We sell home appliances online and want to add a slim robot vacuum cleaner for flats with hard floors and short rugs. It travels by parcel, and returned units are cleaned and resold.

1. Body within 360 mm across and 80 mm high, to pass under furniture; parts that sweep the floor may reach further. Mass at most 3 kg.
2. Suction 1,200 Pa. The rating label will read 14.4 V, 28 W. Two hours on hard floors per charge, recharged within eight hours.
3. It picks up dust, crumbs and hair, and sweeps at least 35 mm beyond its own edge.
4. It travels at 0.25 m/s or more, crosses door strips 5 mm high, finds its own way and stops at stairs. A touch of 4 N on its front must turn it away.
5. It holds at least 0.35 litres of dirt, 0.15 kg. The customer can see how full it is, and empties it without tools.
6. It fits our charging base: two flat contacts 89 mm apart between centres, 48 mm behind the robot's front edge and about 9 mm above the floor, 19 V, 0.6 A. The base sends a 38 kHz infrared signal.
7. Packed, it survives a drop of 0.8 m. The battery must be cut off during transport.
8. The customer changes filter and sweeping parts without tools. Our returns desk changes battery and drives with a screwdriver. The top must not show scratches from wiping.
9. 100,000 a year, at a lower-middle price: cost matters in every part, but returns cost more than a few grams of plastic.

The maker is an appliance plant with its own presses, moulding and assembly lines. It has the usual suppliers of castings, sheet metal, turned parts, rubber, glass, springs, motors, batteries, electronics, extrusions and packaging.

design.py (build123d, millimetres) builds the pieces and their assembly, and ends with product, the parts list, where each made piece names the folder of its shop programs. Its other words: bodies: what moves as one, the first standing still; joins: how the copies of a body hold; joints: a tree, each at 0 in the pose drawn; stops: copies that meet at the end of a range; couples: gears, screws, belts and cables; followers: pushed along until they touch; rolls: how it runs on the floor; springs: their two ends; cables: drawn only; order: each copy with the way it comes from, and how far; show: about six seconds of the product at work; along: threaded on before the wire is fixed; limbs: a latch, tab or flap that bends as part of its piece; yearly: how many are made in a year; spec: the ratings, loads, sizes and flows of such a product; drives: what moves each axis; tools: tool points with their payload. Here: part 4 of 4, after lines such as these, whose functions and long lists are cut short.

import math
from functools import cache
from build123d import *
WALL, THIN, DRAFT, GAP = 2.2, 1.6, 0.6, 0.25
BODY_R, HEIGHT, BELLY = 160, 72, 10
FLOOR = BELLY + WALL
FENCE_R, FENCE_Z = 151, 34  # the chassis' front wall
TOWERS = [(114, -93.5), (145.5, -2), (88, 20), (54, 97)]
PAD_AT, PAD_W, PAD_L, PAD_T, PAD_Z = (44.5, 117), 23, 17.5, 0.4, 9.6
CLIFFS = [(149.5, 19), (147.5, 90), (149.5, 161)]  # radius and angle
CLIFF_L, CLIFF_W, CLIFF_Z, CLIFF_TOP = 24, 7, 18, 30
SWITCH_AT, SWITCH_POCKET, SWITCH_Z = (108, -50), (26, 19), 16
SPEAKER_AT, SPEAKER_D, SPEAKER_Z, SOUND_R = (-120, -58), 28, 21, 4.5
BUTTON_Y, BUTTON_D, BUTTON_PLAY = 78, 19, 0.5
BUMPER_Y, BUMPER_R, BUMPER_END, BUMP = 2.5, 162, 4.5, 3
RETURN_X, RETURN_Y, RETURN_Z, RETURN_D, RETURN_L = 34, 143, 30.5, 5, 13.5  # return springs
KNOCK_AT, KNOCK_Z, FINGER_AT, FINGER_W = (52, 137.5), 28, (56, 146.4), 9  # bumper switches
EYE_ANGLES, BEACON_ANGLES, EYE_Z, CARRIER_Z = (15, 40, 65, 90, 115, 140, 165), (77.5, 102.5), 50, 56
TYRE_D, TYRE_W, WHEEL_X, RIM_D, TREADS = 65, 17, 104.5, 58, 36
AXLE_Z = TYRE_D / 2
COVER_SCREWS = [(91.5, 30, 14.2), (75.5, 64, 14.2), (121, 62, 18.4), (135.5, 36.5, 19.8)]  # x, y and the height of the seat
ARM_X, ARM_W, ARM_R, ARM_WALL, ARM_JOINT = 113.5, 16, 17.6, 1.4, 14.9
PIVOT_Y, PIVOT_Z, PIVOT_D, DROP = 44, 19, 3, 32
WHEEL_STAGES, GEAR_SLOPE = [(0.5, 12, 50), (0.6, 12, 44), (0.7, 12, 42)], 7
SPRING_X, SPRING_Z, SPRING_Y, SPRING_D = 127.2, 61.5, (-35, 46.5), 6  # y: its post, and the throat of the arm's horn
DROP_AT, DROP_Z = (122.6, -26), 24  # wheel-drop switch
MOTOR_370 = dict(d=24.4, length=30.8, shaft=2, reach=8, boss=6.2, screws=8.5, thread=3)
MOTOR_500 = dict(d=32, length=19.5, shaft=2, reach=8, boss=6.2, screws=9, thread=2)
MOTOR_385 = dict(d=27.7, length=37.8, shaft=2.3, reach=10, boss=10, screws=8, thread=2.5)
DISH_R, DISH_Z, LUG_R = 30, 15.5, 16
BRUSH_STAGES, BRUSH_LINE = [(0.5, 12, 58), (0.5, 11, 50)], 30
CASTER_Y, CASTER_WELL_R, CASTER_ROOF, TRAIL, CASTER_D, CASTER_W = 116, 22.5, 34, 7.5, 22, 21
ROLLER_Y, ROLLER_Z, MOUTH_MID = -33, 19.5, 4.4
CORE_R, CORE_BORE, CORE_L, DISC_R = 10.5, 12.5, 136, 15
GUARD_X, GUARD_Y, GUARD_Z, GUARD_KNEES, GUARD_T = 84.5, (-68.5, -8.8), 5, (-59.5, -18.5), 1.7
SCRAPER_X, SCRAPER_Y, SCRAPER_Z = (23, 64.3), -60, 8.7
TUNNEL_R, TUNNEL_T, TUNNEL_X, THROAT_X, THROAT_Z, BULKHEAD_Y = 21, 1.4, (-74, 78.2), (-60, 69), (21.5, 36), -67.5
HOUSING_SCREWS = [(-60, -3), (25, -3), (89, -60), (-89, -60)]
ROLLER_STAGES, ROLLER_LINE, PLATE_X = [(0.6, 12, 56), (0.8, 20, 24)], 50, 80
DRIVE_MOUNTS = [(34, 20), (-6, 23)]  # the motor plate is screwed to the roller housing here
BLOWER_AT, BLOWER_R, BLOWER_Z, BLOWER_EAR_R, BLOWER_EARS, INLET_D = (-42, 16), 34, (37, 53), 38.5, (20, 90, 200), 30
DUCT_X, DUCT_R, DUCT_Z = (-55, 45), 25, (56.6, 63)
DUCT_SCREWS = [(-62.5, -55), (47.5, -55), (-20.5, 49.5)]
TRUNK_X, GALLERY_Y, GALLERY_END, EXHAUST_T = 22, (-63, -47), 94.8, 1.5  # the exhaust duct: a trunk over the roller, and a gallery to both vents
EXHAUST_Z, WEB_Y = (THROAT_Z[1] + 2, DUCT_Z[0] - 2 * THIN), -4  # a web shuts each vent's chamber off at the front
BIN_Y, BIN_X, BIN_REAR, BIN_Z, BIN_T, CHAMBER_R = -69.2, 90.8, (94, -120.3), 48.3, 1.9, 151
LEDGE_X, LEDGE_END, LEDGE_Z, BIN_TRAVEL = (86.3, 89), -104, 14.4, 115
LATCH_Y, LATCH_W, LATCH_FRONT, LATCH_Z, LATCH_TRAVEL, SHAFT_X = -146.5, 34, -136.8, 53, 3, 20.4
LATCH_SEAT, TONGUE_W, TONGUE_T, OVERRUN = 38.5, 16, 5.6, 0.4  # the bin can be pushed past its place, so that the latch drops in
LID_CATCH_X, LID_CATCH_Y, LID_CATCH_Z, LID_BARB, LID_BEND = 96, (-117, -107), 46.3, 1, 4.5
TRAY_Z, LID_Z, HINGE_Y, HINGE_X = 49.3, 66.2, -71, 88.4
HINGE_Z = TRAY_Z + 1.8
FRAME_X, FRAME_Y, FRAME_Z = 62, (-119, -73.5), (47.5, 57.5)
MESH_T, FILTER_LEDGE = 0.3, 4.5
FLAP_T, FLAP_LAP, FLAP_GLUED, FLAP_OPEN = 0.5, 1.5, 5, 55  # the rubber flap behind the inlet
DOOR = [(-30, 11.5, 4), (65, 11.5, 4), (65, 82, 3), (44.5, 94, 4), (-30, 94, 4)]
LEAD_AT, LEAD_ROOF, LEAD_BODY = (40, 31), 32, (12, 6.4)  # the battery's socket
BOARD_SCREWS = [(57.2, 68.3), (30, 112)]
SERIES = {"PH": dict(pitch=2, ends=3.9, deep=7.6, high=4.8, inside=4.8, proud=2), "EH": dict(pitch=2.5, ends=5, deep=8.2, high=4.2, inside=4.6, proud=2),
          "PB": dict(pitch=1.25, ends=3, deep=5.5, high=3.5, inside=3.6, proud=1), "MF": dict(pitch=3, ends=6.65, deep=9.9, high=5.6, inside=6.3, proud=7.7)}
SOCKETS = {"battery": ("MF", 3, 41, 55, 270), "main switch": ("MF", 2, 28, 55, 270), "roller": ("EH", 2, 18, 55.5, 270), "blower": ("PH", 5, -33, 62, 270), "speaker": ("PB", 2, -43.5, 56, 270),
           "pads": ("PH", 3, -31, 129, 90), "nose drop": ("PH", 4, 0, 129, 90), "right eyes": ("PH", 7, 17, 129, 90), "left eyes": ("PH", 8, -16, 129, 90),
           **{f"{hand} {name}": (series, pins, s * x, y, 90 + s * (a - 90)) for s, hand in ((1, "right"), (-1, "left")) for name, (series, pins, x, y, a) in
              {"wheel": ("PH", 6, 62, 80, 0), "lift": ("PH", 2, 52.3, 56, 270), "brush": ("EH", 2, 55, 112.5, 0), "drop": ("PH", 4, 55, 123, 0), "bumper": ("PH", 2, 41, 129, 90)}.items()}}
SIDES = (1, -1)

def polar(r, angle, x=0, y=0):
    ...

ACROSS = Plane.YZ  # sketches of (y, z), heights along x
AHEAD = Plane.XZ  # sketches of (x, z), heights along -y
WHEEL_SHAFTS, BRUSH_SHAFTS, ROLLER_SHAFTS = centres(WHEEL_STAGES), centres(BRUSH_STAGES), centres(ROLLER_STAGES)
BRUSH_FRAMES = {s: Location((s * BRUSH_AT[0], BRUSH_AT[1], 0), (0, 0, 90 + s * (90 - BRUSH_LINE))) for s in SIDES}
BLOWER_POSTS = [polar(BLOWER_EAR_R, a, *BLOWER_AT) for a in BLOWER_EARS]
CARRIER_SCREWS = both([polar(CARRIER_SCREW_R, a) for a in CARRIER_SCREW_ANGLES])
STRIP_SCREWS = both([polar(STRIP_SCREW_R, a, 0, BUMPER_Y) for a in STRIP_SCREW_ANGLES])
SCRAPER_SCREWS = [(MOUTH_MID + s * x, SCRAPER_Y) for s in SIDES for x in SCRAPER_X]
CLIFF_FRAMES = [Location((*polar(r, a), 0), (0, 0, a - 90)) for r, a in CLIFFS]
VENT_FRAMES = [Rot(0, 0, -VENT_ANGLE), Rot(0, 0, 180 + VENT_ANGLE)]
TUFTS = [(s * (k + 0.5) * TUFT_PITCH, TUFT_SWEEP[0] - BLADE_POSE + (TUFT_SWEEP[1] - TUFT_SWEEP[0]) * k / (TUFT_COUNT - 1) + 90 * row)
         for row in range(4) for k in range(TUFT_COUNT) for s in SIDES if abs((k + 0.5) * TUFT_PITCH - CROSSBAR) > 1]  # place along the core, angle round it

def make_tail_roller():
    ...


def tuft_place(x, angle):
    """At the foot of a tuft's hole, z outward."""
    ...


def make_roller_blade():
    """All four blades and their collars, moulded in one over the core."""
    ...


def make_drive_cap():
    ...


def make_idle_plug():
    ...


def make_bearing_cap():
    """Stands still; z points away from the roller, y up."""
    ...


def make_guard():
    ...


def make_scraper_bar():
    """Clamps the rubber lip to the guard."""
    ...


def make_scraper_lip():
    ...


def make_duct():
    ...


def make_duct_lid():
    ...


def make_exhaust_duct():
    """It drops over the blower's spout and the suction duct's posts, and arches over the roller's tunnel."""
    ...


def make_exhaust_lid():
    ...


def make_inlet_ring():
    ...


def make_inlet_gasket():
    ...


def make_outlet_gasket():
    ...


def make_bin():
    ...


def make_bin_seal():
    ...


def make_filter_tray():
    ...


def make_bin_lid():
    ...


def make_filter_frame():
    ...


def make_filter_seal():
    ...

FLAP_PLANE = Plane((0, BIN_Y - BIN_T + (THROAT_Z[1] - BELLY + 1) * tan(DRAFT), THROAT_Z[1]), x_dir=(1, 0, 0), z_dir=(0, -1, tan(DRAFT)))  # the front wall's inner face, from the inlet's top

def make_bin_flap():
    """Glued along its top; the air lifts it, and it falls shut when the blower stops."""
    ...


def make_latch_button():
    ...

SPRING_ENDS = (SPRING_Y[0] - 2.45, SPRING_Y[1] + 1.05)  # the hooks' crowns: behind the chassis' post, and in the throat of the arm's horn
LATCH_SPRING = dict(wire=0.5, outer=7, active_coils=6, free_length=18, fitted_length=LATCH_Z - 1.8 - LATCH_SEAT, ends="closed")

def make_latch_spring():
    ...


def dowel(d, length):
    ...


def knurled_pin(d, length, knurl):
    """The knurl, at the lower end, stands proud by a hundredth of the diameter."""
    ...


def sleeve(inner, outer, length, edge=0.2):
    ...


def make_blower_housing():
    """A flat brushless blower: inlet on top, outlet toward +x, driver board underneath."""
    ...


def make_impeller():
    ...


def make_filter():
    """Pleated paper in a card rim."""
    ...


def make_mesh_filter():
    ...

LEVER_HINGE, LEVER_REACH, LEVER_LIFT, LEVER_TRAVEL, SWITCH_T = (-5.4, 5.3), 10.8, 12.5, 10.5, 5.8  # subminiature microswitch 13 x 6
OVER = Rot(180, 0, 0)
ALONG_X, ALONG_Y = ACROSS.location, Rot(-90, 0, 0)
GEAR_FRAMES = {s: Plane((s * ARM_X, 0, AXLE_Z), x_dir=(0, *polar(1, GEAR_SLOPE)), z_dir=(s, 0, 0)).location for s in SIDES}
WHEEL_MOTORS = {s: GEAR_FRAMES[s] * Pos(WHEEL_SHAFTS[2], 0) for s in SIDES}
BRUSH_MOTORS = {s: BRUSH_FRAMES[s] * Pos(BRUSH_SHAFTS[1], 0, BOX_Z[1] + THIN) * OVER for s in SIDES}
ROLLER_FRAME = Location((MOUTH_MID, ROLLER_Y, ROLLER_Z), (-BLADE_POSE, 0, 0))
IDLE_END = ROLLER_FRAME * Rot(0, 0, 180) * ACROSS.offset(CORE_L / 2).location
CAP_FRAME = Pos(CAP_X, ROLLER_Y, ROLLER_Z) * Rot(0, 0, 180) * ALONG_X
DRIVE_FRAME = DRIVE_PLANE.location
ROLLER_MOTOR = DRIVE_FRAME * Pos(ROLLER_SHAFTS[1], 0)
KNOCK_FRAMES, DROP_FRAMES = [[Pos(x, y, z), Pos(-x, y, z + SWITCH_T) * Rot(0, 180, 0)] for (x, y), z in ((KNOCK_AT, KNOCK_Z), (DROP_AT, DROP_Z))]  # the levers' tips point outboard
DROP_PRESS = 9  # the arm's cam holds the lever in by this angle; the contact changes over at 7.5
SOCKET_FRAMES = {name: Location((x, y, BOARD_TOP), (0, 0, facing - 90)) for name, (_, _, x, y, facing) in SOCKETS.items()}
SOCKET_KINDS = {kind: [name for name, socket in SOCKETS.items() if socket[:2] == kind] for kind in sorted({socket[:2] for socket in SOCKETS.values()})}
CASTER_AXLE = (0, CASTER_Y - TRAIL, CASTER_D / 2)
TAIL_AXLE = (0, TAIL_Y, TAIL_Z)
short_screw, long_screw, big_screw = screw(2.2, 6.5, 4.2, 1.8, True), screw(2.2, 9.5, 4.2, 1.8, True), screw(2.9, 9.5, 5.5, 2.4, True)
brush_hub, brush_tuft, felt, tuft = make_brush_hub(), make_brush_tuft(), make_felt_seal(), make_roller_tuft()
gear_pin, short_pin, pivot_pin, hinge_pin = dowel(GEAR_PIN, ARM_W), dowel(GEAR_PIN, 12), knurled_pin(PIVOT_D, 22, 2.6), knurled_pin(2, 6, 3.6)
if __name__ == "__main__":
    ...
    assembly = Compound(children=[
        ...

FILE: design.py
        ROLLER_FRAME * make_roller_blade(),  # Roller blade-1
        *[ROLLER_FRAME * tuft_place(*t) * tuft for t in TUFTS],  # Roller tuft
        ROLLER_FRAME * ACROSS.offset(CORE_L / 2).location * make_drive_cap(),  # Drive cap-1
        IDLE_END * make_idle_plug(),  # Idle plug-1
        IDLE_END * Pos(0, 0, -7) * knurled_pin(3, 16, 8),  # Roller journal-1
        CAP_FRAME * make_bearing_cap(),  # Bearing cap-1
        CAP_FRAME * sleeve(3.04, 6, 6),  # Roller bush-1
        Location() * make_guard(),  # Guard-1
        Location() * make_scraper_lip(),  # Scraper lip-1
        Location() * make_scraper_bar(),  # Scraper bar-1
        *[Pos(*at, SCRAPER_Z - 1.3) * OVER * short_screw for at in SCRAPER_SCREWS],  # Scraper screw

        Pos(*BLOWER_AT) * make_blower_housing(),  # Blower-1
        Pos(*BLOWER_AT) * make_impeller(),  # Impeller-1
        *[Pos(*at, BLOWER_Z[0] + THIN) * long_screw for at in BLOWER_POSTS],  # Blower screw
        Pos(*BLOWER_AT, BLOWER_Z[1]) * make_inlet_ring(),  # Inlet ring-1
        Location() * make_duct(),  # Duct-1
        Location() * make_duct_lid(),  # Duct lid-1
        Location() * make_exhaust_duct(),  # Exhaust duct-1
        Location() * make_exhaust_lid(),  # Exhaust lid-1
        *[Pos(*at, DUCT_Z[0]) * short_screw for at in DUCT_SCREWS],  # Duct screw
        AHEAD.offset(-BULKHEAD_Y).location * make_inlet_gasket(),  # Inlet gasket-1
        AHEAD.offset(-BULKHEAD_Y).location * make_outlet_gasket(),  # Outlet gasket-1

        Location() * make_bin(),  # Bin-1
        Pos(*TAIL_AXLE) * ALONG_X * make_tail_roller(),  # Tail roller-1
        Pos(*TAIL_AXLE) * ALONG_X * Pos(0, 0, -9) * dowel(2, 18),  # Tail axle-1
        Location() * make_latch_button(),  # Latch button-1
        Pos(0, LATCH_Y, LATCH_SEAT) * make_latch_spring(),  # Latch spring-1
        Pos(0, LATCH_Y, LATCH_SEAT - 2.3) * sleeve(2.7, 6, 0.5, 0),  # Latch washer-1
        Pos(0, LATCH_Y, LATCH_SEAT - 2.3) * OVER * short_screw,  # Latch screw-1
        Pos(0, 0, BIN_Z) * make_bin_seal(),  # Bin seal-1
        Location() * make_bin_flap(),  # Bin flap-1
        Location() * make_filter_tray(),  # Filter tray-1
        Location() * make_bin_lid(),  # Bin lid-1
        Location() * make_filter_frame(),  # Filter frame-1
        Pos(0, 0, FRAME_Z[0] + 2.6) * make_filter_seal(),  # Filter seal-1
        Pos(0, 0, FRAME_Z[0] + 1.5) * make_mesh_filter(),  # Mesh filter-1
        Pos(0, 0, FRAME_Z[0] + 1.5 + MESH_T) * make_filter(),  # Filter-1
        *[Pos(s * (BIN_X - 5.7), HINGE_Y, HINGE_Z) * Rot(0, 90 * s, 0) * hinge_pin for s in SIDES],  # Hinge pin
    ])


# ---------------------------------------------------------------- product

BODY, BLACK, ORANGE, BLUE, WHITE = "#3a3a3b plastic", "#1b1b1c plastic", "#f07a24 plastic", "#3f5f9a plastic", "#e8e6df plastic"
X, Y, Z, BACK, DOWN = [1, 0, 0], [0, 1, 0], [0, 0, 1], [0, -1, 0], [0, 0, -1]
SIGNAL = ("red", "black", "yellow", "blue")  # a sensor's cores: supply, return and two signals
PAIR, PACK_LEADS = ("red", "black"), ("red", "white", "black")  # the pack's plus, thermistor and minus
HANDS = [(1, 1, "right"), (2, -1, "left")]  # number of the copy, side, name


def made(folder, material, finish, **more):
    return {"folder": folder, "material": material, "finish": finish, **more}


def bought(name, material, finish, grams, **more):
    return {"bought": name, "material": material, "finish": finish, "grams": grams, **more}


def motor(name, grams, sizes):
    holes = [{"male": False, "d": sizes["thread"], "pitch": {2: 0.4, 2.5: 0.45, 3: 0.5}[sizes["thread"]], "from": [0, s * sizes["screws"], 0], "to": [0, s * sizes["screws"], -4]} for s in SIDES]
    return bought(name, "steel", "zinc steel", grams, threads=holes), bought(name, "steel", "steel", round(0.0062 * sizes["shaft"] ** 2 * (sizes["length"] + sizes["reach"]), 1))


def pin(d, length):
    return bought(f"knurled steel pin {d} x {length}", "steel", "steel", round(0.0062 * d * d * length, 2))


def copies(name, count, group=1):
    """The copies of one group, where each group has count."""
    return [f"{name}-{count * (group - 1) + k + 1}" for k in range(count)]


def each(n, *names):
    return [f"{name}-{n}" for name in names]


def spot(frame, *at):
    return [round(v, 3) for v in (frame * Pos(*at)).position]


def way(frame, *along):
    return [round(b - a, 4) for a, b in zip((frame * Pos(0, 0, 0)).position, (frame * Pos(*along)).position)]


def hinge(name, on, at, axis, **more):
    return {"name": name, "type": "hinge", "on": on, "moves": name, "at": list(at), "axis": axis, **more}


def slide(name, on, at, axis, travel, **more):
    return {"name": name, "type": "slide", "on": on, "moves": name, "at": list(at), "axis": axis, "range": [0, travel], **more}


def mesh(follows, drive, stage, pinion, wheel):
    return {"follows": follows, "drive": drive, "ratio": -stage[2] / stage[1], "between": [pinion, wheel]}


def put(names, way_in=None, travel=90, **more):
    step = {"put": [names] if isinstance(names, str) else names}
    return {**step, **({"from": way_in, "travel": travel} if way_in else {}), **more}


def group(name, *steps):
    return {"group": name, "steps": list(steps)}


WHEEL_MOTOR, WHEEL_ROTOR = motor("brushed DC motor 370, 12 V, 5200 rpm, knurled shaft, with Hall encoder", 58, MOTOR_370)
BRUSH_MOTOR, BRUSH_ROTOR = motor("brushed DC motor 500, 12 V, 4400 rpm, knurled shaft", 45, MOTOR_500)
ROLLER_CAN, ROLLER_ROTOR = motor("brushed DC motor 385, 12 V, 9500 rpm, knurled shaft", 75, MOTOR_385)
MICROSWITCH, MAIN_SWITCH = "lever microswitch 12.8 x 6.5 x 5.8, 1 A, with solder pins", "rocker switch 23 x 17, cut-out 19.2 x 13, 1-pole, 10 A"
TACT_SWITCH, BLOWER = "tactile switch 6 x 6 x 9.5, surface mount, 1.6 N", "brushless motor with centrifugal fan, 14.4 V 15 W, 1200 Pa, with driver and speed signal"
SERIES_NAMES = {"PH": "JST PH connector, 2 A", "EH": "JST EH connector, 3 A", "PB": "Molex PicoBlade connector, 1 A", "MF": "Molex Micro-Fit 3.0 connector, 8 A"}
SHORT_SCREW, LONG_SCREW, BIG_SCREW = [{"bought": f"TAPPING {size}", "finish": "blackened steel"} for size in ("2.2x6.5", "2.2x9.5", "2.9x9.5")]
BUSH = bought("sintered bronze bush 4 x 8 x 8", "sintered bronze SINT-A50, oil-soaked", "bronze, brass-coloured", 2)
SPINDLE, PINION = made("spindle", "cold-heading steel C10C", "nickel"), made("motor_pinion", "brass C360", "brass")

pieces = {
    "Chassis": made("chassis", "ABS", BODY),
    "Top frame": made("top_frame", "ABS", BLACK),
    "Top glass": bought("tempered glass disc 292 x 3 with a hole, black back", "glass", "glossy black glass", 499),
    "Glass tape": made("glass_tape", "foam", "black foam"),
    "Button": made("button", "PC", "#8c8f95 plastic"),  # translucent: the board's lamp shines through it
    "Side vent": made("side_vent", "ABS", BLACK),
    "Blanking plug": made("blanking_plug", "TPE", BODY),
    "Charging pad": made("charging_pad", "brass C260", "nickel", set=True),
    "Drop sensor": bought("infrared drop sensor module, 3.3 V", "PC", BLACK, 2.5),
    "Main switch": bought(MAIN_SWITCH, "PA6", "#c8414b plastic", 3.5),
    "Main switch rocker": bought(MAIN_SWITCH, "PC", "#d8606c plastic", 0.8),
    "Loudspeaker": bought("voice loudspeaker, 28 round, 8 ohm 0.5 W", "steel", "zinc steel", 5.5),
    "Battery": bought("lithium-ion pack, four 18650 cells in series, 14.4 V 2600 mAh, with protection and thermistor", "lithium cells in a sleeve", "#2d62b8 plastic", 213),
    "Battery pad": made("battery_pad", "foam", "black foam"),
    "Battery socket": bought("snap-in panel connector, 3 pins at 3.0, keyed, 8 A", "PA6", BLACK, 1.2),
    "Battery plug": bought("latching cable connector, 3 pins at 3.0, keyed, 8 A", "PA6", WHITE, 0.8),
    "Battery door": made("battery_door", "ABS", BODY),
    "Main board": made("main_board", "FR4", "green"),
    "Start switch": bought(TACT_SWITCH, "PA6", BLACK, 0.2),
    "Start switch plunger": bought(TACT_SWITCH, "PA6", BLACK, 0.03),
    **{f"{series}{pins} {part}": bought(f"{SERIES_NAMES[series]}, {kind}, {pins} pins", "PA6", BLACK if series == "MF" else WHITE, round(0.04 * pins * SERIES[series]["pitch"] ** 2 / share, 2))
       for series, pins in SOCKET_KINDS for part, kind, share in (("socket", "side-entry header", 1), ("plug", "crimp housing", 2))},

    "Bumper": made("bumper", "ABS", BLACK),
    "Bumper window": made("bumper_window", "PC", "#120c10 plastic"),
    "Bumper strip": made("bumper_strip", "ABS", BODY),
    "Bumper spring": made("bumper_spring", "stainless steel 304", "stainless steel"),
    "Bumper switch": bought(MICROSWITCH, "PA6", BLACK, 0.5),
    "Bumper switch lever": bought(MICROSWITCH, "stainless steel", "stainless steel", 0.1),
    "Sensor carrier": made("sensor_carrier", "ABS", BLACK),
    "Obstacle sensor": bought("infrared obstacle sensor module, lamp and receiver, 3.3 V", "PC", BLACK, 1.5),
    "Dock receiver": bought("infrared receiver module, 38 kHz, 3.3 V", "PC", BLACK, 1.3),

    "Right arm": made("right_arm", "ABS", BLACK),
    "Left arm": made("left_arm", "ABS", BLACK),
    "Right arm lid": made("right_arm_lid", "acetal (POM)", BLACK),
    "Left arm lid": made("left_arm_lid", "acetal (POM)", BLACK),
    "Right wheel cover": made("right_wheel_cover", "ABS", BODY),
    "Left wheel cover": made("left_wheel_cover", "ABS", BODY),
    "Pivot pin": pin(PIVOT_D, 22),
    "Wheel spring": made("wheel_spring", "spring steel", "steel"),
    "Lift switch": bought(MICROSWITCH, "PA6", BLACK, 0.5),
    "Lift switch lever": bought(MICROSWITCH, "stainless steel", "stainless steel", 0.1),
    "Wheel hub": made("wheel_hub", "ABS", BLACK),
    "Tyre": made("tyre", "TPE", "#343436 rubber"),
    "Wheel axle": SPINDLE, "Wheel pinion": PINION,
    "Axle bush": bought("flanged sintered bush 4 x 8 x 8, flange 12 x 2", "sintered bronze SINT-A50, oil-soaked", "bronze, brass-coloured", 2.8),
    "Axle gear": made("axle_gear", "acetal (POM)", WHITE),
    "Second gear": made("second_gear", "PA6", WHITE),
    "First gear": made("first_gear", "acetal (POM)", WHITE),
    "Gear pin": {"bought": "ISO2338 2x16"},
    "Wheel motor": WHEEL_MOTOR, "Wheel motor shaft": WHEEL_ROTOR,
    "Wheel motor screw": {"bought": "ISO7045 M3x5"},  # this and the other motors' screws carry a locking patch

    "Caster fork": made("caster_fork", "acetal (POM)", BLACK),
    "Caster stem": SPINDLE,
    "Caster roller": made("caster_roller", "PA6", BLACK),
    "Caster axle": {"bought": "ISO2338 3x28"},

    "Brush gearbox": made("brush_gearbox", "ABS", BLACK),
    "Brush gearbox lid": made("brush_gearbox_lid", "ABS", BLACK),
    "Brush spindle": SPINDLE, "Spindle bush": BUSH, "Brush pinion": PINION,
    "Felt seal": made("felt_seal", "felt", "grey felt"),
    "Brush gear pin": {"bought": "ISO2338 2x12"},
    "Brush gear": made("brush_gear", "PA6", WHITE),
    "Spindle gear": made("spindle_gear", "acetal (POM)", WHITE),
    "Brush motor": BRUSH_MOTOR, "Brush motor shaft": BRUSH_ROTOR,
    "Brush motor screw": {"bought": "ISO7045 M2x4"},
    "Brush hub": made("brush_hub", "TPU", ORANGE),
    "Brush tuft": bought("tuft of nylon bristles 0.2 x 58", "nylon bristle", "#6f6f70 plastic", 0.6),

    "Roller housing": made("roller_housing", "ABS", BLACK),
    "Motor plate": made("motor_plate", "ABS", BLACK),
    "Roller gearbox": made("roller_gearbox", "ABS", BLACK),
    "Bearing outer ring": {"bought": "BEARING 688"}, "Bearing inner ring": {"bought": "BEARING 688"},
    "Roller output gear": made("roller_socket_gear", "acetal (POM)", WHITE),
    "Roller gear": made("roller_gear", "PA6", WHITE),
    "Roller gear pin": pin(3, 12),
    "Roller motor": ROLLER_CAN, "Roller motor shaft": ROLLER_ROTOR,
    "Roller pinion": made("roller_pinion", "brass C360", "brass"),
    "Roller motor screw": {"bought": "ISO7045 M2.5x5"},
    "Roller core": made("roller_core", "ABS", ORANGE),
    "Roller blade": made("roller_blade", "TPE", ORANGE),
    "Roller tuft": bought("tuft of nylon bristles 0.15 x 13", "nylon bristle", BLACK, 0.03),
    "Drive cap": made("drive_cap", "ABS", ORANGE),
    "Idle plug": made("idle_plug", "ABS", ORANGE),
    "Roller journal": pin(3, 16),
    "Bearing cap": made("bearing_cap", "ABS", ORANGE),
    "Roller bush": bought("sintered bronze bush 3 x 6 x 6", "sintered bronze SINT-A50, oil-soaked", "bronze, brass-coloured", 0.85),
    "Guard": made("guard", "ABS", ORANGE),
    "Scraper lip": made("scraper_lip", "TPE", "black rubber"),
    "Scraper bar": made("scraper_bar", "ABS", ORANGE),

    "Blower": bought(BLOWER, "PC-ABS", BLACK, 95),
    "Impeller": bought(BLOWER, "PC-ABS", WHITE, 25),
    "Inlet ring": made("inlet_ring", "silicone", "grey rubber"),
    "Duct": made("duct", "ABS", BLACK),
    "Duct lid": made("duct_lid", "ABS", BLACK),
    "Exhaust duct": made("exhaust_duct", "ABS", BLACK),
    "Exhaust lid": made("exhaust_lid", "ABS", BLACK),
    "Inlet gasket": made("inlet_gasket", "foam", "black foam"),
    "Outlet gasket": made("outlet_gasket", "foam", "black foam"),

    "Bin": made("bin", "PC", "#23262e clear"),
    "Tail roller": made("tail_roller", "acetal (POM)", BLACK),
    "Tail axle": {"bought": "ISO2338 2x18"},
    "Latch button": made("latch_button", "ABS", ORANGE),
    "Latch spring": made("latch_spring", "stainless steel 304", "stainless steel"),
    "Latch washer": {"bought": "ISO7089 M2.5"},
    "Bin seal": made("bin_seal", "foam", "black foam"),
    "Bin flap": made("bin_flap", "rubber", "black rubber"),
    "Filter tray": made("filter_tray", "ABS", BLUE),
    "Bin lid": made("bin_lid", "ABS", BLACK),
    "Filter frame": made("filter_frame", "ABS", "#6f86ad plastic"),
    "Filter seal": made("filter_seal", "foam", "black foam"),
    "Mesh filter": bought("washable nylon filter mesh 118 x 40, 200 micron", "nylon filter mesh", "#51659a clear", 0.4),
    "Filter": bought("pleated HEPA filter 118 x 40 x 8", "filter paper", "#51659a plastic", 8),
    "Hinge pin": pin(2, 6),

    **{f"{name} screw": SHORT_SCREW for name in ("Board", "Strip", "Carrier", "Arm", "Cover", "Scraper", "Duct", "Latch")},
    **{f"{name} screw": LONG_SCREW for name in ("Gearbox", "Plate", "Mount", "Foot", "Blower")},
    **{f"{name} screw": BIG_SCREW for name in ("Body", "Door", "Housing")},
}

ROLLER_TUFTS = copies("Roller tuft", len(TUFTS))
EYES = copies("Obstacle sensor", len(EYE_ANGLES)) + copies("Dock receiver", len(BEACON_ANGLES))

SOCKET_COPIES, PLUG_COPIES = [{name: f"{series}{pins} {part}-{k}" for (series, pins), names in SOCKET_KINDS.items() for k, name in enumerate(names, 1)} for part in ("socket", "plug")]

bodies = {
    "chassis": ["Chassis-1"],
    "bumper": each(1, "Bumper", "Bumper window", "Bumper strip") + copies("Strip screw", len(STRIP_SCREWS)) + copies("Bumper spring", 2),
    "caster": each(1, "Caster fork", "Caster stem", "Caster axle"),
    "caster roller": ["Caster roller-1"],
    "roller": each(1, "Roller core", "Roller blade", "Drive cap", "Idle plug", "Roller journal", "Roller output gear", "Bearing inner ring") + ROLLER_TUFTS,
    "roller gear": ["Roller gear-1"],
    "roller rotor": each(1, "Roller motor shaft", "Roller pinion"),
    "blower": ["Impeller-1"],
    "bin": each(1, "Bin", "Tail axle", "Bin seal", "Bin flap", "Latch spring"),
    "tail roller": ["Tail roller-1"],
    "latch": each(1, "Latch button", "Latch washer", "Latch screw"),
    "bin lid": each(1, "Filter tray", "Bin lid", "Filter frame", "Filter seal", "Mesh filter", "Filter") + copies("Hinge pin", 2),
    "main switch": ["Main switch rocker-1"],
    "button": each(1, "Button", "Start switch plunger"),
}
limbs = [{"name": f"{hand} lid catch", "of": "Bin lid-1", "at": [s * (LID_CATCH_X + 0.8), sum(LID_CATCH_Y) / 2, LID_Z - 2.5], "axis": [0, -s, 0], "range": [0, LID_BEND],
          "box": [[s * (LID_CATCH_X + 0.3) - 1.6, LID_CATCH_Y[0] - 1, LID_CATCH_Z - 4], [s * (LID_CATCH_X + 0.3) + 1.6, LID_CATCH_Y[1] + 1, LID_Z - 2.5]]} for _, s, hand in HANDS]
CATCHES_OPEN = {limb["name"]: LID_BEND for limb in limbs}
limbs += [{"name": "bin flap", "of": "Bin flap-1", "at": list(FLAP_PLANE.from_local_coords((0, 1, FLAP_T / 2))), "axis": [-1, 0, 0], "range": [0, FLAP_OPEN],
           "box": [[THROAT_X[0] - 3, BIN_Y - 4, THROAT_Z[0] - 3], [THROAT_X[1] + 3, BIN_Y, THROAT_Z[1] + 1]]}]
joints = [
    slide("bumper", "chassis", (0, BUMPER_R, RETURN_Z), BACK, BUMP),  # struck off centre it yaws about the other side's pin, and the near switch gets 1.8 of its 2 mm
    hinge("caster", "chassis", (0, CASTER_Y, CASTER_ROOF), Z),
    hinge("caster roller", "caster", CASTER_AXLE, X),
    hinge("roller", "chassis", (MOUTH_MID, ROLLER_Y, ROLLER_Z), [-1, 0, 0]),  # it turns as the wheels do, and sweeps back over the scraper
    hinge("roller gear", "chassis", spot(DRIVE_FRAME, ROLLER_SHAFTS[0], 0, 6), [-1, 0, 0]),
    hinge("roller rotor", "chassis", spot(ROLLER_MOTOR, 0, 0, 0), [-1, 0, 0]),
    hinge("blower", "chassis", (*BLOWER_AT, BLOWER_Z[0]), Z),
    slide("bin", "chassis", (0, BIN_REAR[1], LEDGE_Z), BACK, BIN_TRAVEL, comes_out=True, after={"latch": LATCH_TRAVEL}, holds_by=["Latch button-1", "Top frame-1"]),
    hinge("tail roller", "bin", TAIL_AXLE, X),
    slide("latch", "bin", (0, LATCH_Y, LATCH_Z), DOWN, LATCH_TRAVEL),
    hinge("bin lid", "bin", (0, HINGE_Y, HINGE_Z), [-1, 0, 0], range=[0, 105], after={"latch": LATCH_TRAVEL, "bin": BIN_TRAVEL, **CATCHES_OPEN}, holds_by=["Bin lid-1", "Bin-1"]),
    hinge("main switch", "chassis", (*SWITCH_AT, SWITCH_Z - 1), BACK, range=[0, 20], holds_by=["Main switch rocker-1", "Main switch-1"]),
    slide("button", "chassis", (0, BUTTON_Y, HEIGHT), DOWN, 0.25),
]
stops = [
    {"joint": "bumper", "at": 0, "between": ["Bumper strip-1", "Chassis-1"]},
    {"joint": "bumper", "at": BUMP, "between": ["Bumper strip-1", "Chassis-1"]},
    {"joint": "latch", "at": 0, "between": ["Latch washer-1", "Bin-1"]},
    {"joint": "latch", "at": LATCH_TRAVEL, "between": ["Latch button-1", "Bin-1"]},
]
couples = [
    mesh("roller gear", "roller", ROLLER_STAGES[1], "Roller gear-1", "Roller output gear-1"),
    mesh("roller rotor", "roller gear", ROLLER_STAGES[0], "Roller pinion-1", "Roller gear-1"),
]
drives = [
    {"joint": "roller", "by": ["Roller motor-1", "Roller motor shaft-1"], "rated": 0.035, "peak": 0.06, "speed": 7500},  # 5.6 to 1
    {"joint": "blower", "by": ["Blower-1", "Impeller-1"], "rated": 0.006, "peak": 0.012, "speed": 90000},
]
springs = [{"copy": "Latch spring-1", "from": ["bin", [0, LATCH_Y, LATCH_SEAT]], "to": ["latch", [0, LATCH_Y, LATCH_SEAT + LATCH_SPRING["fitted_length"]]]}]
followers = []
joins = [
    ["Glass tape-1", "Top frame-1", "glue"], ["Top glass-1", "Glass tape-1", "glue"], ["Bumper window-1", "Bumper-1", "glue"], ["Loudspeaker-1", "Chassis-1", "glue"],
    ["Main switch-1", "Chassis-1", "snap"], ["Start switch-1", "Main board-1", "solder"], ["Button-1", "Start switch plunger-1", "press"],
    ["Battery pad-1", "Chassis-1", "glue"], ["Battery socket-1", "Chassis-1", "snap"], ["Battery plug-1", "Battery socket-1", "snap"],
    ["Caster stem-1", "Caster fork-1", "press"], ["Caster axle-1", "Caster fork-1", "snap"],
    ["Bearing outer ring-1", "Motor plate-1", "press"], ["Roller output gear-1", "Bearing inner ring-1", "press"],
    ["Roller gear pin-1", "Motor plate-1", "press"], ["Roller pinion-1", "Roller motor shaft-1", "press"],
    ["Drive cap-1", "Roller core-1", "glue"], ["Idle plug-1", "Roller core-1", "glue"], ["Roller journal-1", "Idle plug-1", "press"],
    ["Roller bush-1", "Bearing cap-1", "press"], ["Guard-1", "Roller housing-1", "snap"],
    ["Duct lid-1", "Duct-1", "weld"], ["Exhaust lid-1", "Exhaust duct-1", "weld"], ["Inlet gasket-1", "Roller housing-1", "glue"], ["Outlet gasket-1", "Duct-1", "glue"],
    ["Tail axle-1", "Bin-1", "snap"], ["Bin seal-1", "Bin-1", "glue"], ["Bin flap-1", "Bin-1", "glue"],
    ["Bin lid-1", "Filter tray-1", "weld"], ["Mesh filter-1", "Filter frame-1", "glue"], ["Filter seal-1", "Filter frame-1", "glue"], ["Filter frame-1", "Filter tray-1", "snap"],
    ["Roller blade-1", "Roller core-1", "overmould"],
    *[[name, "Roller core-1", "press"] for name in ROLLER_TUFTS],  # each is folded and driven two diameters deep with a wire anchor
    *[[name, "Chassis-1", "press"] for name in copies("Drop sensor", len(CLIFFS))],  # a push fit; the sensor carrier keeps them down
    *[join for name in SOCKETS for join in ([SOCKET_COPIES[name], "Main board-1", "solder"], [PLUG_COPIES[name], SOCKET_COPIES[name], "snap"])],
]
order = [
    put("Chassis-1"),
    put(copies("Charging pad", 2), DOWN, 20), put(copies("Blanking plug", 2), DOWN, 20), put(copies("Drop sensor", len(CLIFFS)), Z),
    put(each(1, "Main switch", "Main switch rocker"), DOWN, 40), put("Loudspeaker-1", Z), put(each(1, "Battery pad", "Battery socket"), DOWN, 60),
    group("caster roller", put("Caster roller-1"), put("Caster axle-1", X, 30)),
    group("caster", put("Caster fork-1"), put("@caster roller", DOWN, 30)),
    put("@caster", DOWN, 40), put("Caster stem-1", Z),

    group("roller drive", put("Motor plate-1"), put(each(1, "Bearing outer ring", "Bearing inner ring"), X, 20), put("Roller output gear-1", X, 20), put("Roller gear pin-1", X, 20),
          put(each(1, "Roller motor", "Roller motor shaft"), [-1, 0, 0], 20), put(copies("Roller motor screw", 2), X, 20), put("Roller pinion-1", X, 20), put("Roller gear-1", X, 20),
          put("Roller gearbox-1", X, 20), put(copies("Plate screw", 2), [-1, 0, 0], 20)),
    group("roller housing", put("Roller housing-1"), put("Inlet gasket-1", BACK, 20), put("@roller drive", X, 60), put(copies("Mount screw", len(DRIVE_MOUNTS)), X, 20)),
    put("@roller housing", Z), put(copies("Housing screw", len(HOUSING_SCREWS)), Z), put("Foot screw-1", DOWN, 20),
]

for n, s, hand in HANDS:
    arm, lid, cover = each(1, f"{hand.title()} arm", f"{hand.title()} arm lid", f"{hand.title()} wheel cover")
    outboard, inboard = [s, 0, 0], [-s, 0, 0]
    bodies.update({
        f"{hand} arm": [arm, lid, *each(n, "Axle bush", "Wheel motor"), *copies("Arm screw", 3, n), *copies("Gear pin", 2, n), *copies("Wheel motor screw", 2, n)],
        f"{hand} wheel": each(n, "Wheel hub", "Tyre", "Wheel axle", "Axle gear"),
        f"{hand} second gear": each(n, "Second gear"),
        f"{hand} first gear": each(n, "First gear"),
        f"{hand} wheel rotor": each(n, "Wheel motor shaft", "Wheel pinion"),
        f"{hand} brush": each(n, "Brush hub", "Brush spindle", "Spindle gear") + copies("Brush tuft", 3, n),
        f"{hand} brush gear": each(n, "Brush gear"),
        f"{hand} brush rotor": each(n, "Brush motor shaft", "Brush pinion"),
        f"{hand} bumper switch": each(n, "Bumper switch lever"),
        f"{hand} lift switch": each(n, "Lift switch lever"),
    })
    joints += [
        hinge(f"{hand} arm", "chassis", (s * (ARM_X + ARM_W / 2), PIVOT_Y, PIVOT_Z), X, range=[0, DROP], lifted=True),
        hinge(f"{hand} wheel", f"{hand} arm", (s * WHEEL_X, 0, AXLE_Z), [-1, 0, 0]),
        hinge(f"{hand} second gear", f"{hand} arm", spot(GEAR_FRAMES[s], WHEEL_SHAFTS[0], 0, 8), [-1, 0, 0]),
        hinge(f"{hand} first gear", f"{hand} arm", spot(GEAR_FRAMES[s], WHEEL_SHAFTS[1], 0, 5), [-1, 0, 0]),
        hinge(f"{hand} wheel rotor", f"{hand} arm", spot(WHEEL_MOTORS[s], 0, 0, 0), [-1, 0, 0]),
        hinge(f"{hand} brush", "chassis", spot(BRUSH_FRAMES[s], 0, 0, DISH_Z), [0, 0, s]),
        hinge(f"{hand} brush gear", "chassis", spot(BRUSH_FRAMES[s], BRUSH_SHAFTS[0], 0, 27), [0, 0, s]),
        hinge(f"{hand} brush rotor", "chassis", spot(BRUSH_MOTORS[s], 0, 0, 0), [0, 0, s]),
        hinge(f"{hand} bumper switch", "chassis", spot(KNOCK_FRAMES[n - 1], *LEVER_HINGE, SWITCH_T / 2), way(KNOCK_FRAMES[n - 1], *DOWN), range=[0, LEVER_TRAVEL]),
        hinge(f"{hand} lift switch", "chassis", spot(DROP_FRAMES[n - 1], *LEVER_HINGE, SWITCH_T / 2), way(DROP_FRAMES[n - 1], *DOWN), range=[-DROP_PRESS, LEVER_TRAVEL - DROP_PRESS]),
    ]
    stops += [{"joint": f"{hand} arm", "at": 0, "between": [arm, "Chassis-1"]}, {"joint": f"{hand} arm", "at": DROP, "between": [arm, cover]}]
    followers += [
        {"joint": f"{hand} bumper switch", "between": [f"Bumper switch lever-{n}", "Bumper-1"], "toward": -1},
        {"joint": f"{hand} lift switch", "between": [f"Lift switch lever-{n}", arm], "toward": -1},
    ]
    couples += [
        mesh(f"{hand} second gear", f"{hand} wheel", WHEEL_STAGES[2], *each(n, "Second gear", "Axle gear")),
        mesh(f"{hand} first gear", f"{hand} second gear", WHEEL_STAGES[1], *each(n, "First gear", "Second gear")),
        mesh(f"{hand} wheel rotor", f"{hand} first gear", WHEEL_STAGES[0], *each(n, "Wheel pinion", "First gear")),
        mesh(f"{hand} brush gear", f"{hand} brush", BRUSH_STAGES[1], *each(n, "Brush gear", "Spindle gear")),
        mesh(f"{hand} brush rotor", f"{hand} brush gear", BRUSH_STAGES[0], *each(n, "Brush pinion", "Brush gear")),
    ]
    drives += [
        {"joint": f"{hand} wheel", "by": each(n, "Wheel motor", "Wheel motor shaft"), "rated": 0.1, "peak": 0.3, "speed": 510},  # 53 to 1, 0.29 m/s
        {"joint": f"{hand} brush", "by": each(n, "Brush motor", "Brush motor shaft"), "rated": 0.02, "peak": 0.05, "speed": 1020},  # 22 to 1
    ]
    springs += [
        {"copy": f"Wheel spring-{n}", "from": ["chassis", [s * SPRING_X, SPRING_ENDS[0], SPRING_Z]], "to": [f"{hand} arm", [s * SPRING_X, SPRING_ENDS[1], SPRING_Z]]},
        {"copy": f"Bumper spring-{n}", "from": ["chassis", [s * RETURN_X, RETURN_Y, RETURN_Z]], "to": ["bumper", [s * RETURN_X, RETURN_Y + RETURN_L, RETURN_Z]]},
    ]
    joins += [
        [f"Side vent-{n}", "Top frame-1", "weld"], [f"Blanking plug-{n}", "Chassis-1", "press"], [f"Hinge pin-{n}", "Filter tray-1", "press"], [f"Bumper spring-{n}", "Bumper-1", "press"],
        [f"Charging pad-{n}", "Chassis-1", "stake"],  # its two tabs are folded over
        [f"Bumper switch-{n}", "Chassis-1", "press"], [f"Lift switch-{n}", "Chassis-1", "press"],  # pushed onto pegs; carrier and top frame keep them down
        [f"Pivot pin-{n}", cover, "press"], [f"Axle bush-{n}", arm, "press"], *[[name, arm, "press"] for name in copies("Gear pin", 2, n)],
        [*each(n, "Tyre", "Wheel hub"), "overmould"], [*each(n, "Wheel axle", "Wheel hub"), "press"], [*each(n, "Wheel axle", "Axle gear"), "press"],
        [*each(n, "Wheel pinion", "Wheel motor shaft"), "press"], [*each(n, "Brush pinion", "Brush motor shaft"), "press"],
        [*each(n, "Spindle bush", "Brush gearbox"), "press"], [*each(n, "Brush gear pin", "Brush gearbox"), "press"], [*each(n, "Felt seal", "Brush gearbox"), "glue"],
        [*each(n, "Brush spindle", "Spindle gear"), "press"], [*each(n, "Brush hub", "Brush spindle"), "snap"],
        *[[f"Brush hub-{n}", name, "overmould"] for name in copies("Brush tuft", 3, n)],
    ]
    order += [
        group(f"{hand} brush motor", put(f"Brush gearbox lid-{n}"), put(each(n, "Brush motor", "Brush motor shaft"), Z, 20), put(copies("Brush motor screw", 2, n), DOWN, 20), put(f"Brush pinion-{n}", DOWN, 20)),
        group(f"{hand} brush drive", put(f"Brush gearbox-{n}"), put(f"Spindle bush-{n}", DOWN, 20), put(f"Felt seal-{n}", DOWN, 20), put(f"Brush gear pin-{n}", Z, 20), put(f"Brush spindle-{n}", DOWN, 30),
              put(f"Spindle gear-{n}", Z, 20), put(f"Brush gear-{n}", Z, 20), put(f"@{hand} brush motor", Z, 20)),
        put(f"@{hand} brush drive", Z), put(copies("Gearbox screw", 2, n), Z),
        put(each(n, "Bumper switch", "Bumper switch lever"), Z),
        group(f"{hand} wheel", put(f"Wheel hub-{n}"), put(f"Tyre-{n}", in_place="poured"), put(f"Wheel axle-{n}", inboard, 30)),  # the tyre is injected round the hub
        group(f"{hand} wheel module", put(arm), put(f"Axle bush-{n}", outboard, 30), put(copies("Gear pin", 2, n), outboard, 30),
              put(each(n, "Wheel motor", "Wheel motor shaft"), inboard, 20), put(copies("Wheel motor screw", 2, n), outboard, 30), put(f"Wheel pinion-{n}", outboard, 30),
              put(f"First gear-{n}", outboard, 30), put(f"Second gear-{n}", outboard, 30), put(f"@{hand} wheel", inboard, 30), put(f"Axle gear-{n}", outboard, 30),
              put(lid, outboard, 20), put(copies("Arm screw", 3, n), outboard, 20), put(cover, DOWN, 40), put(f"Pivot pin-{n}", outboard, 40)),
        put(f"@{hand} wheel module", DOWN), put(copies("Cover screw", len(COVER_SCREWS), n), DOWN, 20),
        put(each(n, "Lift switch", "Lift switch lever"), Z),
        put(f"Wheel spring-{n}", path=[[0, 4, 5], [0, 0, 20]], turn={"at": [0, SPRING_ENDS[1], SPRING_Z], "axis": [-1, 0, 0], "angle": 20}),  # over the arm's horn, then stretched over the post
    ]

order += [
    put(each(1, "Blower", "Impeller"), Z), put(copies("Blower screw", len(BLOWER_EARS)), Z), put("Inlet ring-1", Z),
    group("exhaust", put("Exhaust duct-1"), put("Exhaust lid-1", Z, 20)), put("@exhaust", Z),
    group("duct", put("Duct-1"), put("Duct lid-1", Z, 20), put("Outlet gasket-1", BACK, 20)),
    put("@duct", Z), put(copies("Duct screw", len(DUCT_SCREWS)), Z),
    put("Sensor carrier-1", Z), put(copies("Carrier screw", len(CARRIER_SCREWS)), Z), put(EYES, Z),
    group("board", put("Main board-1"), put(each(1, "Start switch", "Start switch plunger"), Z, 20), put(list(SOCKET_COPIES.values()), Z, 20)),
    put("@board", Z), put(copies("Board screw", 2 * len(BOARD_SCREWS)), Z), put("Button-1", Z),
    *[put(PLUG_COPIES[name], path=[way(frame, 0, SERIES[SOCKETS[name][0]]["inside"] + 1, 0), [0, 0, 20]]) for name, frame in SOCKET_FRAMES.items()],

    group("tail roller", put("Tail roller-1"), put("Tail axle-1", X, 20)),
    group("filter", put("Filter frame-1"), put("Mesh filter-1", Z, 20), put("Filter-1", Z, 20), put("Filter seal-1", Z, 20)),
    group("bin lid", put("Filter tray-1"), put("Bin lid-1", Z, 30), put("@filter", DOWN, 20)),
    group("bin", put("Bin-1"), put("@tail roller", DOWN, 20), put("Latch spring-1", Z, 30), put("Latch button-1", Z, 40), put("Latch washer-1", DOWN, 40), put("Latch screw-1", DOWN, 40),
          put("Bin flap-1", path=[[0, -6, 0], [0, 0, 40]]), put("Bin seal-1", Z, 30), put("@bin lid", Z, 40), put("Hinge pin-1", X, 20), put("Hinge pin-2", [-1, 0, 0], 20)),
    put("@bin", BACK, BIN_TRAVEL),

    group("top", put("Top frame-1"), *[put(f"Side vent-{k + 1}", path=[way(f, -5.5, 0, 0), [0, 0, -50]]) for k, f in enumerate(VENT_FRAMES)], put("Glass tape-1", Z, 20), put("Top glass-1", Z, 20)),
    put("@top", Z), put(copies("Body screw", 2 * len(TOWERS)), DOWN, 70),
    group("bumper", put("Bumper-1"), put("Bumper window-1", Y, 170), put(copies("Bumper spring", 2), BACK, 20)),
    put("@bumper", Y, 180), put("Bumper strip-1", DOWN, 40), put(copies("Strip screw", len(STRIP_SCREWS)), DOWN, 30),
    put("Battery plug-1", DOWN, 60), put("Battery-1", DOWN, 60),
    put("Battery door-1", path=[[0, 2, -0.5], [0, 0, -30]], turn={"at": [0, DOOR[0][1], BELLY], "axis": [-1, 0, 0], "angle": 12}), put(copies("Door screw", 2), DOWN, 20),

    group("bearing cap", put("Bearing cap-1"), put("Roller bush-1", X, 20)),
    group("roller", put("Roller core-1"), put("Roller blade-1", in_place="poured"),  # the blades are injected round the core
          *[put(name, way(ROLLER_FRAME * tuft_place(*t), *Z), 12) for name, t in zip(ROLLER_TUFTS, TUFTS)],
          put("Drive cap-1", X, 20), put("Idle plug-1", [-1, 0, 0], 20), put("Roller journal-1", [-1, 0, 0], 20), put("@bearing cap", [-1, 0, 0], 20)),
    put("@roller", path=[[-4.2, 0, 0], [0, 0, -50]]),
    group("guard", put("Guard-1"), put("Scraper lip-1", Z, 30), put("Scraper bar-1", Z, 30), put(copies("Scraper screw", len(SCRAPER_SCREWS)), DOWN, 20)),
    put("@guard", path=[[0, -4, -1], [0, 0, -30]], turn={"at": [0, GUARD_Y[1], FLOOR], "axis": X, "angle": 15}),
    *[step for n, _, hand in HANDS for step in (group(f"{hand} brush", put(copies("Brush tuft", 3, n)), put(f"Brush hub-{n}", in_place="poured")), put(f"@{hand} brush", DOWN, 20))],  # the hub is injected round its tufts
]


def cable(d, colour, *points):
    """A lead through points of the chassis; a point that names a body first lies on that one."""
    spots = [Vector(p[-3:]) for p in points]
    steps = [(b - a) / (b - a).dot(b - a) for a, b in zip(spots, spots[1:])]
    ways = [along.normalized() for along in (steps[0], *[a + b for a, b in zip(steps, steps[1:])], steps[-1])]
    return {"d": d, "finish": f"{colour} rubber", "through": [[p[0] if p[3:] else "chassis", [round(v, 2) for v in at], [round(v, 3) for v in along]] for p, at, along in zip(points, spots, ways)]}


def lanes(pitch, count, across, points):
    """The ways of cores side by side. across: how they lie at the last point; from there they bend without twisting."""
    spots, side, sides = [Vector(p[-3:]) for p in points], Vector(across), []
    for k in reversed(range(len(spots))):
        along = (spots[min(k + 1, len(spots) - 1)] - spots[max(k - 1, 0)]).normalized()
        side = (side - along * side.dot(along)).normalized()
        sides.insert(0, side)
    return [[(*p[:-3], *(at + way_across * pitch * (k - (count - 1) / 2))) for p, at, way_across in zip(points, spots, sides)] for k in range(count)]


def ribbon(d, colours, across, *points):
    return [cable(d, colour, *lane) for colour, lane in zip(colours, lanes(d, len(colours), across, points))]


def lead(name, d, colours, *points, starts=None, gap=0):
    """Cores that fan out into their plug on the board, from its first way on. starts: each core's own way from its terminal. gap: the empty ways in the middle of the plug."""
    frame, series, pins, count = SOCKET_FRAMES[name], SERIES[SOCKETS[name][0]], SOCKETS[name][1], len(colours)
    off_middle = lambda k: k - (pins - gap - 1) / 2 + gap / 2 * ((2 * k > count - 1) - (2 * k < count - 1))
    pin_at = lambda k, out: spot(frame, series["pitch"] * off_middle(k), series["proud"] + out, series["high"] / 2)
    ways = lanes(d, count, way(frame, *X), [*points, pin_at((count - 1) / 2, 1)])
    return [cable(d, colour, *(starts[k] if starts else []), *ways[k][:-1], pin_at(k, 1), pin_at(k, 0)) for k, colour in enumerate(colours)]


def eye_link(a, b):
    """From one infrared module's connector over to the next one's."""
    turn, top = math.copysign(0.7, b - a), CARRIER_Z - 1
    return ribbon(0.8, SIGNAL[:3], polar(1, b), (*polar(FENCE_R - 4.7, a + turn), top), *[(*polar(FENCE_R - 4, a + (b - a) * t), top + 4.5) for t in (0.3, 0.7)], (*polar(FENCE_R - 4.7, b - turn), top))


# Supply: the 14.4 V pack (protection and thermistor inside) plugs in behind its door, and feeds the board through a slow 6.3 A fuse and the main switch (10 A),
#   by 18 AWG leads and 8 A plugs. All motors at their peak take 5.3 A, and logic and radio 0.2 A. Rated power is 2 A; the two hours on a charge are at the 18 W that hard floors take.
#   The main switch cuts every drive; the start button, the lift switches and the watchdog stop them through the processor. Every drive's input is pulled low while that is in reset.
#   The dock's 19 V, 0.6 A comes by the two pads to a BQ24650, which charges at 0.5 A to 16.8 V by itself, and wakes a flat pack. A 3.3 V, 2 A converter feeds logic, radio and sensors from pack or dock.
# Wheel motors: a DRV8870 bridge each, limited to 1 A; the same six-core ribbon carries the Hall encoder's supply and two signals.
# Side brush motors (0.5 A at peak) and roller motor (1.2 A, behind a resettable fuse): a low-side transistor, flywheel diode and shunt; twin leads.
#   The left brush motor's leads are crossed, so that the two brushes turn against each other and both sweep inward.
# Blower: its own driver on 14.4 V, 1.1 A; a four-core ribbon with PWM and speed signal.
# Drop sensors: a four-core ribbon each. Obstacle sensors and dock receivers: two chains of ribbon, to converter and port pins;
#   a chain has supply, return, lamp line and a core for each module, in this order on its plug; the first three or four are drawn
# Bumper and lift switches: twin leads to port pins. Loudspeaker: twin lead from the amplifier. No axis has a brake.
cables = [
    *ribbon(1.8, PACK_LEADS, BACK, (33, 43.5, 27), (29, 37.5, 27.5), (17, 34, 28), (8.8, 31.4, 26.2), (5.8, 31, 20.5), (8.5, 31, 15.2), (15, 31, 13.6), (26, 31, 13.6), (34, 31, 13.4), (38.2, 31, 15.1), (*LEAD_AT, 19.3), (*LEAD_AT, LEAD_ROOF - 12)),
    *lead("battery", 1.8, PACK_LEADS, (41, 36.5, 57.5), starts=[[(LEAD_AT[0], LEAD_AT[1] + dy, LEAD_ROOF + 8), (LEAD_AT[0] + 0.6 * dy, LEAD_AT[1] + 0.7 * dy, 49)] for dy in (3, 0, -3)]),
    *lead("main switch", 1.8, PAIR, (99.5, -43, 56.2), (93.7, -43, 57.5), (86, -42.7, 57.5), (62, -40, 53), (38, -29, 48), (30, -10, 47), (29, 12, 51), (28, 34, 58),
          starts=[[(SWITCH_AT[0] + x, SWITCH_AT[1], 36), (SWITCH_AT[0] + x - 1, SWITCH_AT[1] + y, 45)] for x, y in ((7, 4), (0, 2))]),
    *lead("roller", 1.3, PAIR, (22, 22, 58), (18, 43, 59), starts=[[spot(ROLLER_MOTOR, 0, -9.1, -40.8), (34.5, 0.5, 45), (31, 8, 56)], [spot(ROLLER_MOTOR, 0, 9.1, -40.8), (33, -13, 56), (24, 0, 58)]]),
    *lead("speaker", 1, PAIR, (-103, -47, 52), (-97.5, -43.3, 56.8), (-93.7, -43, 57.3), (-86, -40, 57.5), (-74, -20, 57), (-70.5, 16, 56), (-62, 38, 56), (-46, 46.5, 58),
          starts=[[(SPEAKER_AT[0] + x, SPEAKER_AT[1] - 8.8, SPEAKER_Z + 3.8), (SPEAKER_AT[0] + x + 2, -65, 33)] for x in (1.3, -1.3)]),
    *lead("blower", 1.1, SIGNAL, (-33, 37, 30.2), (-33, 46, 31), (-33, 51.3, 37), (-33, 51.5, 46), (-33, 51.5, 53), (-33, 54, 58), gap=1),
    *lead("pads", 1.3, PAIR, (-32.5, 137.5, 48), (-31.5, 137.5, 55.5), gap=1,
          starts=[[(-PAD_AT[0], 110, 12.2), (-43, 112, 26), (-37, 128, 39)], [(PAD_AT[0], 110, 12.2), (42, 112, 28), (26, 124, 43), (-14, 130, 44), (-27, 135.5, 42.5)]]),
    *lead("nose drop", 0.8, SIGNAL, spot(CLIFF_FRAMES[1], 0, -2, CLIFF_TOP + 3.6), (0, 144.5, 38), (0, 142, 46), (0, 141.5, 55), (0, 138, 58.7)),
    *eye_link(EYE_ANGLES[3], BEACON_ANGLES[1]),
]
for n, s, hand in HANDS:
    side = lambda *points: [(s * x, y, z) for x, y, z in points]
    chain = [90 - s * (90 - a) for a in (*EYE_ANGLES[:3], BEACON_ANGLES[0])]
    from_plus, from_minus = {1: ([(75, 112.5, 59.5)], [(69.5, 103, 60)]), -1: ([(77.5, 108.5, 61), (70, 107, 61.5)], [(72, 103, 59), (70, 110.5, 59)])}[s]
    cables += [
        *lead(f"{hand} wheel", 0.9, ("orange", "brown", *SIGNAL), *[(f"{hand} arm", *spot(WHEEL_MOTORS[s], *p)) for p in ((8.4, 0, -36.3), (8.4, 0, -39.3))],
              *side((70.7, 57.5, 43.5), (71, 54.5, 50), (75, 54, 55.5), (80, 62, 57.2), (80, 71, 57.1), (77.5, 77.5, 58), (72, 80, 59))),
        *lead(f"{hand} lift", 1, PAIR, *side((119.5, -35, 42), (119.5, -35, 53.3), (115.5, -35, 57.5), (104, -35, 57.2), (93.5, -35, 57.1), (84, -35, 57.5), (72, -33, 60), (68, -22, 63.5), (69, -6, 64), (70, 16, 62), (63, 34, 60), (53.5, 45, 59)),
              starts=[side((DROP_AT[0] + x, DROP_AT[1] - 5, DROP_Z + 2.9), (DROP_AT[0] + x, -34.5, 31)) for x in (0, -5.08)[::s]]),
        *lead(f"{hand} brush", 1.1, PAIR, *side((63, 111.5, 59.5)), starts=[[spot(BRUSH_MOTORS[s], 0, t * 10.5, -22.5), *side(*run)] for t, run in ((s, from_plus), (-s, from_minus))]),
        *lead(f"{hand} bumper", 1, PAIR, *side((47, 130, 43), (42.5, 137, 50), (41, 137, 56)),
              starts=[side((KNOCK_AT[0] + x, KNOCK_AT[1] - 5, KNOCK_Z + 2.9), (KNOCK_AT[0] + x, 128.5, 34)) for x in (0, -5.08)[::s]]),
        *lead(f"{hand} drop", 0.8, SIGNAL, spot(CLIFF_FRAMES[1 - s], 0, -2, CLIFF_TOP + 3.6), *side((138.6, 50.5, 39), (135, 59.5, 46), (126, 76, 55), (110, 90, 62.5), (90, 110, 63), (76, 121, 62), (66, 123, 59.5))),
        *[core for a, b in zip(chain, chain[1:]) for core in eye_link(a, b)],
        *lead(f"{hand} eyes", 0.8, SIGNAL, (*polar(FENCE_R - 4.7, chain[-1]), CARRIER_Z - 1), (s * 30, 142, 60.5), (s * 23 - 2, 141, 62.5), (s * 17 - 3, 138, 60)),
    ]

product = {
    "name": "Robot vacuum cleaner",
    "yearly": 100000,
    "pieces": pieces, "bodies": bodies, "joins": joins, "joints": joints, "stops": stops, "couples": couples, "followers": followers,
    "limbs": limbs, "springs": springs, "drives": drives, "cables": cables, "order": order,
    "rolls": {"along": Y, "wheels": [["right wheel", "Tyre-1"], ["left wheel", "Tyre-2"], ["caster roller", "Caster roller-1"]]},
    "tools": [{"on": "Bin-1", "at": [0, -100, 25], "payload_kg": 0.15}],
    "show": [
        {"move": {"button": 0.25}, "seconds": 0.3},
        {"move": {"button": 0, "roll": 300, "right brush": 1080, "left brush": 1080, "roller": 1800, "blower": 3600, "bin flap": FLAP_OPEN}, "seconds": 2.5, "steady": True},
        {"move": {"bumper": BUMP}, "seconds": 0.3},
        {"move": {"bumper": 0, "roll": 200, "caster": 180, "right brush": 1440, "left brush": 1440, "roller": 2520, "blower": 5040}, "seconds": 1, "steady": True},
        {"move": {"latch": LATCH_TRAVEL, "bin flap": 0}, "seconds": 0.3},
        {"move": {"bin": BIN_TRAVEL}, "seconds": 0.9},
        {"move": CATCHES_OPEN, "seconds": 0.2},
        {"move": {"bin lid": 80}, "seconds": 0.7},
    ],
    "spec": {"size": [None, 325, HEIGHT], "grams": 2700, "volts": 14.4, "watts": 28, "run_hours": 2,  # the side brushes reach past the body's width
             "flows": [{"of": "air", "bar": 0.012, "in": [MOUTH_MID, BULKHEAD_Y + 10, sum(THROAT_Z) / 2], "out": [s * (GALLERY_END - 3), sum(GALLERY_Y) / 2, sum(EXHAUST_Z) / 2], "open": {"bin flap": FLAP_OPEN}} for s in SIDES]},
}
